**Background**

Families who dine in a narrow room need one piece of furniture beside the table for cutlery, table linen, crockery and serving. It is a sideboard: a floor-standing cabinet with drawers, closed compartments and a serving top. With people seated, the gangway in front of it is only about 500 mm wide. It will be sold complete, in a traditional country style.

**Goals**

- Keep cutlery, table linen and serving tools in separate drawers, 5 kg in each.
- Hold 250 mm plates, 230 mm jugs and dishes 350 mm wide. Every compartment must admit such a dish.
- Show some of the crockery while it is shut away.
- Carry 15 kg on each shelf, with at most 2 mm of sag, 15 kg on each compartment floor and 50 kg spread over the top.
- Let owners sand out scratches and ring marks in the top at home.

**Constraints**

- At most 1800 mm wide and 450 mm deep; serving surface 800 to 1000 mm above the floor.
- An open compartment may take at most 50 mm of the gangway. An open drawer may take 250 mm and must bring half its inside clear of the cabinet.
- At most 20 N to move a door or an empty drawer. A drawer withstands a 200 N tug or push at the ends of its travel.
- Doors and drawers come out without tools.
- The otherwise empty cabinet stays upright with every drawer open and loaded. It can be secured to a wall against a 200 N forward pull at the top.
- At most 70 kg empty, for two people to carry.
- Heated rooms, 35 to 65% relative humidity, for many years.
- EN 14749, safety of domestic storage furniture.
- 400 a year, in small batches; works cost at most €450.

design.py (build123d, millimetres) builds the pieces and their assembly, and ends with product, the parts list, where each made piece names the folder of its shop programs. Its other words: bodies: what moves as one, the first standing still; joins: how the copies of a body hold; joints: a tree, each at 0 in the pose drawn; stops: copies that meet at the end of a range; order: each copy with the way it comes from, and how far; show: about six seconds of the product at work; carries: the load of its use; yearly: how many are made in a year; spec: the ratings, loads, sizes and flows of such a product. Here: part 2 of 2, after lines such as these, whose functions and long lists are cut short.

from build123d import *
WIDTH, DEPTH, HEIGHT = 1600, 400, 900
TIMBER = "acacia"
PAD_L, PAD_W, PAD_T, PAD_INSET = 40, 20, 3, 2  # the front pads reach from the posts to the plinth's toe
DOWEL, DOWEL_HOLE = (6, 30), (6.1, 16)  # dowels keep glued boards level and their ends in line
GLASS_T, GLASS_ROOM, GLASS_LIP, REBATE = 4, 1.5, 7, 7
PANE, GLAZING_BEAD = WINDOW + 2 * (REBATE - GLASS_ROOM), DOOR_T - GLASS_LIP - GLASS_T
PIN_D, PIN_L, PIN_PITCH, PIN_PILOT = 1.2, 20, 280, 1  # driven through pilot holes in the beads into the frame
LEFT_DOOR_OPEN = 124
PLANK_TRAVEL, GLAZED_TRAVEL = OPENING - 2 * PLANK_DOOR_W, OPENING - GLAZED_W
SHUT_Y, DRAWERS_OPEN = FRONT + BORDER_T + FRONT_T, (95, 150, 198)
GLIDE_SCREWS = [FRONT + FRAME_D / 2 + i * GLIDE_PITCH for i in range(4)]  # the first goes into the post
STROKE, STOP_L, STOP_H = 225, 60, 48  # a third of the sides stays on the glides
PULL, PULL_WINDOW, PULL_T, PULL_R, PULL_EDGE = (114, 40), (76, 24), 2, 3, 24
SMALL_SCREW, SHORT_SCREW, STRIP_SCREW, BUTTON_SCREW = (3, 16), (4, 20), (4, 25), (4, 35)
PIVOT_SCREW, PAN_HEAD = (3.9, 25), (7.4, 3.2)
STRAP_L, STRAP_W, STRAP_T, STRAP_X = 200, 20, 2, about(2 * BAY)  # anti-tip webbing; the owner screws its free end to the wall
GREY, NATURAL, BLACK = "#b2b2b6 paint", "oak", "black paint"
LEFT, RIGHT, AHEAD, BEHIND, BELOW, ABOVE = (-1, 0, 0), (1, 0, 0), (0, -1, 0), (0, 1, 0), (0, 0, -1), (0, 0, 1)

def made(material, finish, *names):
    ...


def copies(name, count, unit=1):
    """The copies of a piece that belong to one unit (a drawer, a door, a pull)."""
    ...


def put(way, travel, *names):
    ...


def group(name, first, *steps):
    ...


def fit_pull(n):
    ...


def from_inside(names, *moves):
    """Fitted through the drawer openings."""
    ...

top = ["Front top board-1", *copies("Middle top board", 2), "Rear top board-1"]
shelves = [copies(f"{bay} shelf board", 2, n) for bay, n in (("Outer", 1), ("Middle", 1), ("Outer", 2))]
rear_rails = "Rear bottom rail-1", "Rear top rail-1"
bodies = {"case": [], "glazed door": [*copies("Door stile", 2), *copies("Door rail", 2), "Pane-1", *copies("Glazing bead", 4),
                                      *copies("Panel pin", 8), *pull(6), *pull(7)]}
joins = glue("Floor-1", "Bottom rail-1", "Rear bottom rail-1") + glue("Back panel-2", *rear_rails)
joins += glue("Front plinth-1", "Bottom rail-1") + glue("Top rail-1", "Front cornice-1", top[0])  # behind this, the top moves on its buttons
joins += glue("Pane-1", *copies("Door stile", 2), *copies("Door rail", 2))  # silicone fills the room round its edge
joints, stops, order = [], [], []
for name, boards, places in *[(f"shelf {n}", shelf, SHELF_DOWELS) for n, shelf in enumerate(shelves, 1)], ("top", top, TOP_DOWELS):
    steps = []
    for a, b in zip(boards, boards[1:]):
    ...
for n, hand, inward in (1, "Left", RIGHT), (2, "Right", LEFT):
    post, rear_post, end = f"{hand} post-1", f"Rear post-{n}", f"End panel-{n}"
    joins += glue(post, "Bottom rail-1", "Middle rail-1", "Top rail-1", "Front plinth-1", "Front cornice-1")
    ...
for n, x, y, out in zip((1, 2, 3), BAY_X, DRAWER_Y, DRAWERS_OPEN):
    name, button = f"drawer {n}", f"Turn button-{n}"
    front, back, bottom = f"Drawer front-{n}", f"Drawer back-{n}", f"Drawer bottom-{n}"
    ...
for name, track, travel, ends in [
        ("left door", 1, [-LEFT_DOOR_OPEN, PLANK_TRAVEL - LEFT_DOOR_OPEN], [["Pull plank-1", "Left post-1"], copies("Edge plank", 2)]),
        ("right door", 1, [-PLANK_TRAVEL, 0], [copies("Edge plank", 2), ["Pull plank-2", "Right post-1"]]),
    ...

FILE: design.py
order += [
    group("glazed door", "Door stile-1", put(RIGHT, 40, *copies("Door rail", 2)), put(RIGHT, 40, "Door stile-2"), put(BEHIND, 30, "Pane-1"),
          *[put(BEHIND, 30, bead) for bead in copies("Glazing bead", 4)],
          *[{"put": copies("Panel pin", 2, n), "path": [Vector(way) * 25, (0, 30, 0)]} for n, way in enumerate((ABOVE, LEFT, BELOW, RIGHT), 1)],
          *fit_pull(6), *fit_pull(7)),
    # The doors are really lifted and swung into the finished case; here the frame is closed round them
    group("front frame", "Bottom rail-1", put(ABOVE, 20, "@plank door 1"), put(ABOVE, 20, "@plank door 2"), put(ABOVE, 560, "@glazed door"),
          put(ABOVE, 20, "Middle rail-1"), put(ABOVE, 40, *copies("Drawer post", 2)), put(ABOVE, 40, "Top rail-1"),
          put(BEHIND, 50, *copies("Stop block", 3)), put(LEFT, 50, "Left post-1"), put(RIGHT, 50, "Right post-1")),
    group("rear frame", rear_rails[0], put(ABOVE, 20, *copies("Muntin", 2)), put(ABOVE, 750, *copies("Back panel", 3)),
          put(ABOVE, 20, rear_rails[1]), put(LEFT, 20, "Rear post-1"), put(RIGHT, 20, "Rear post-2")),
    # The case is built up on the front frame, face down, one panel at a time
    {"put": ["@front frame"]}, put(BEHIND, 20, "Floor-1"),
    *[put(BEHIND, 320, f"@{panel} {n}") for panel in ("end", "partition") for n in (1, 2)],
    *[put(BEHIND, 320, f"@shelf {n}") for n in (1, 2, 3)], put(BEHIND, 30, "@rear frame"),
    put(AHEAD, 40, "Front plinth-1", "Front cornice-1"), put(LEFT, 40, "Left plinth-1", "Left cornice-1"),
    put(RIGHT, 40, "Right plinth-1", "Right cornice-1"), put(BELOW, 20, *copies("Floor pad", 4)),
    from_inside(copies("Closing stop", 3), (0, 0, 10)), put(ABOVE, 230, *copies("Stop screw", 6)),
    *[from_inside(copies(name, count, n), Vector(way) * 40)
      for n, way in enumerate((RIGHT, LEFT), 1) for name, count in (("Glide", 3), ("Glide screw", 3 * len(GLIDE_SCREWS)))],
    put(ABOVE, 20, "@top"),
    *[from_inside(copies("Top button", count, n), Vector(way) * reach, (0, 0, -100))
      for count, n, way, reach in ((2, 5, RIGHT, 50), (2, 6, LEFT, 50), (4, 1, BEHIND, 10), (4, 2, AHEAD, 10))],
    from_inside(copies("Button screw", 12), (0, 0, -100)),
    *[put(AHEAD, 300, f"@drawer {n}") for n in (1, 2, 3)],
    # The turn buttons are really screwed on before the top, and stand turned aside while the drawers go in
    *[{"put": copies(name, 3), "path": [(0, 26, 0), (60, 0, 0), (0, -60, 0), (0, 0, -60), (0, -100, 0), (0, 0, 200)]}
      for name in ("Turn button", "Washer", "Wave washer", "Pivot screw")],
    put(BEHIND, 20, *copies("Wall strap", 2)), put(BEHIND, 30, *copies("Strap screw", 2)),
]

product = {
    "name": "Sideboard with three drawers and three sliding doors",
    "yearly": 400,
    "pieces": {
        **made(TIMBER, GREY, "Left post", "Right post", "Bottom rail", "Middle rail", "Top rail", "Drawer post", "Rear post",
               "Front plinth", "Left plinth", "Right plinth", "Drawer front", "Long border", "Short border",
               "Pull plank", "Middle plank", "Edge plank", "Ledge", "Door stile", "Door rail"),
        **made(TIMBER, NATURAL, "Front top board", "Middle top board", "Rear top board", "Top button",
               "Front cornice", "Left cornice", "Right cornice", "Rear bottom rail", "Rear top rail", "Muntin", "Lipping",
               "Middle shelf board", "Outer shelf board", "Outer runner", "Shared runner", "Stop block", "Closing stop",
               "Left drawer side", "Right drawer side", "Drawer back", "Turn button", "Glazing bead"),
        **made("poplar plywood", GREY, "End panel"),
        **made("poplar plywood", NATURAL, "Floor", "Partition", "Back panel", "Drawer bottom"),
        **made("HDPE", "black plastic", "Glide"),
        "Cup pull": {"bought": "die-cast cup pull %d x %d" % PULL, "material": "zinc", "finish": BLACK},
        "Flush pull": {"bought": "die-cast flush pull %d x %d" % PULL, "material": "zinc", "finish": BLACK},
        "Dowel": {"bought": "fluted dowel %d x %d" % DOWEL, "material": "beech", "finish": "beech"},
        "Pull screw": {"bought": "WOOD %dx%d" % SMALL_SCREW, "finish": "blackened steel"},
        "Bottom screw": {"bought": "WOOD %dx%d" % SMALL_SCREW},
        "Pivot screw": {"bought": "TAPPING %gx%d" % PIVOT_SCREW},
        "Washer": {"bought": "ISO7089 M4"},
        "Wave washer": {"bought": "DIN137 M4"},  # drawn flat; its waves are squeezed into WAVE_GAP
        "Strap screw": {"bought": "WOOD %dx%d" % SHORT_SCREW},
        "Button screw": {"bought": "WOOD %dx%d" % BUTTON_SCREW},
        **{name: {"bought": "WOOD %dx%d" % STRIP_SCREW} for name in ("Ledge screw", "Glide screw", "Stop screw")},
        "Panel pin": {"bought": f"wire nail {PIN_D} x {PIN_L}", "material": "steel", "finish": "zinc steel"},
        "Pane": {"bought": f"toughened glass {PANE:g} x {PANE:g} x {GLASS_T}, edges ground", "material": "glass", "finish": "clear"},
        "Floor pad": {"bought": f"self-adhesive felt pad {PAD_L} x {PAD_W} x {PAD_T}", "material": "felt", "finish": "grey felt"},
        "Wall strap": {"bought": f"anti-tip webbing strap {STRAP_L} x {STRAP_W}, two eyelets", "material": "fabric",
                       "finish": "black fabric"},
    },
    "bodies": bodies, "joins": joins, "joints": joints, "stops": stops, "order": order,
    "show": [
        {"move": {f"drawer {n}": -out for n, out in enumerate(DRAWERS_OPEN, 1)}, "seconds": 1},
        {"move": {"left door": -LEFT_DOOR_OPEN, "glazed door": -GLAZED_TRAVEL / 2}, "seconds": 1},
        {"move": {"right door": -PLANK_TRAVEL, "drawer 1": STROKE - DRAWERS_OPEN[0]}, "seconds": 1.2},
        {"move": {"right door": 0, "drawer 1": 0}, "seconds": 1},
        {"move": {"left door": PLANK_TRAVEL - LEFT_DOOR_OPEN, "drawer 2": 0}, "seconds": 1.2},
        {"move": {"left door": 0, "glazed door": 0, "drawer 3": 0}, "seconds": 1},
    ],
    "carries": [{"on": top, "newtons": 500}, {"on": ["Floor-1"], "newtons": 450}, *[{"on": shelf, "newtons": 150} for shelf in shelves],
                *[{"on": [bottom], "newtons": 50} for bottom in copies("Drawer bottom", 3)]],
    "spec": {"size": [WIDTH, None, HEIGHT]},
}
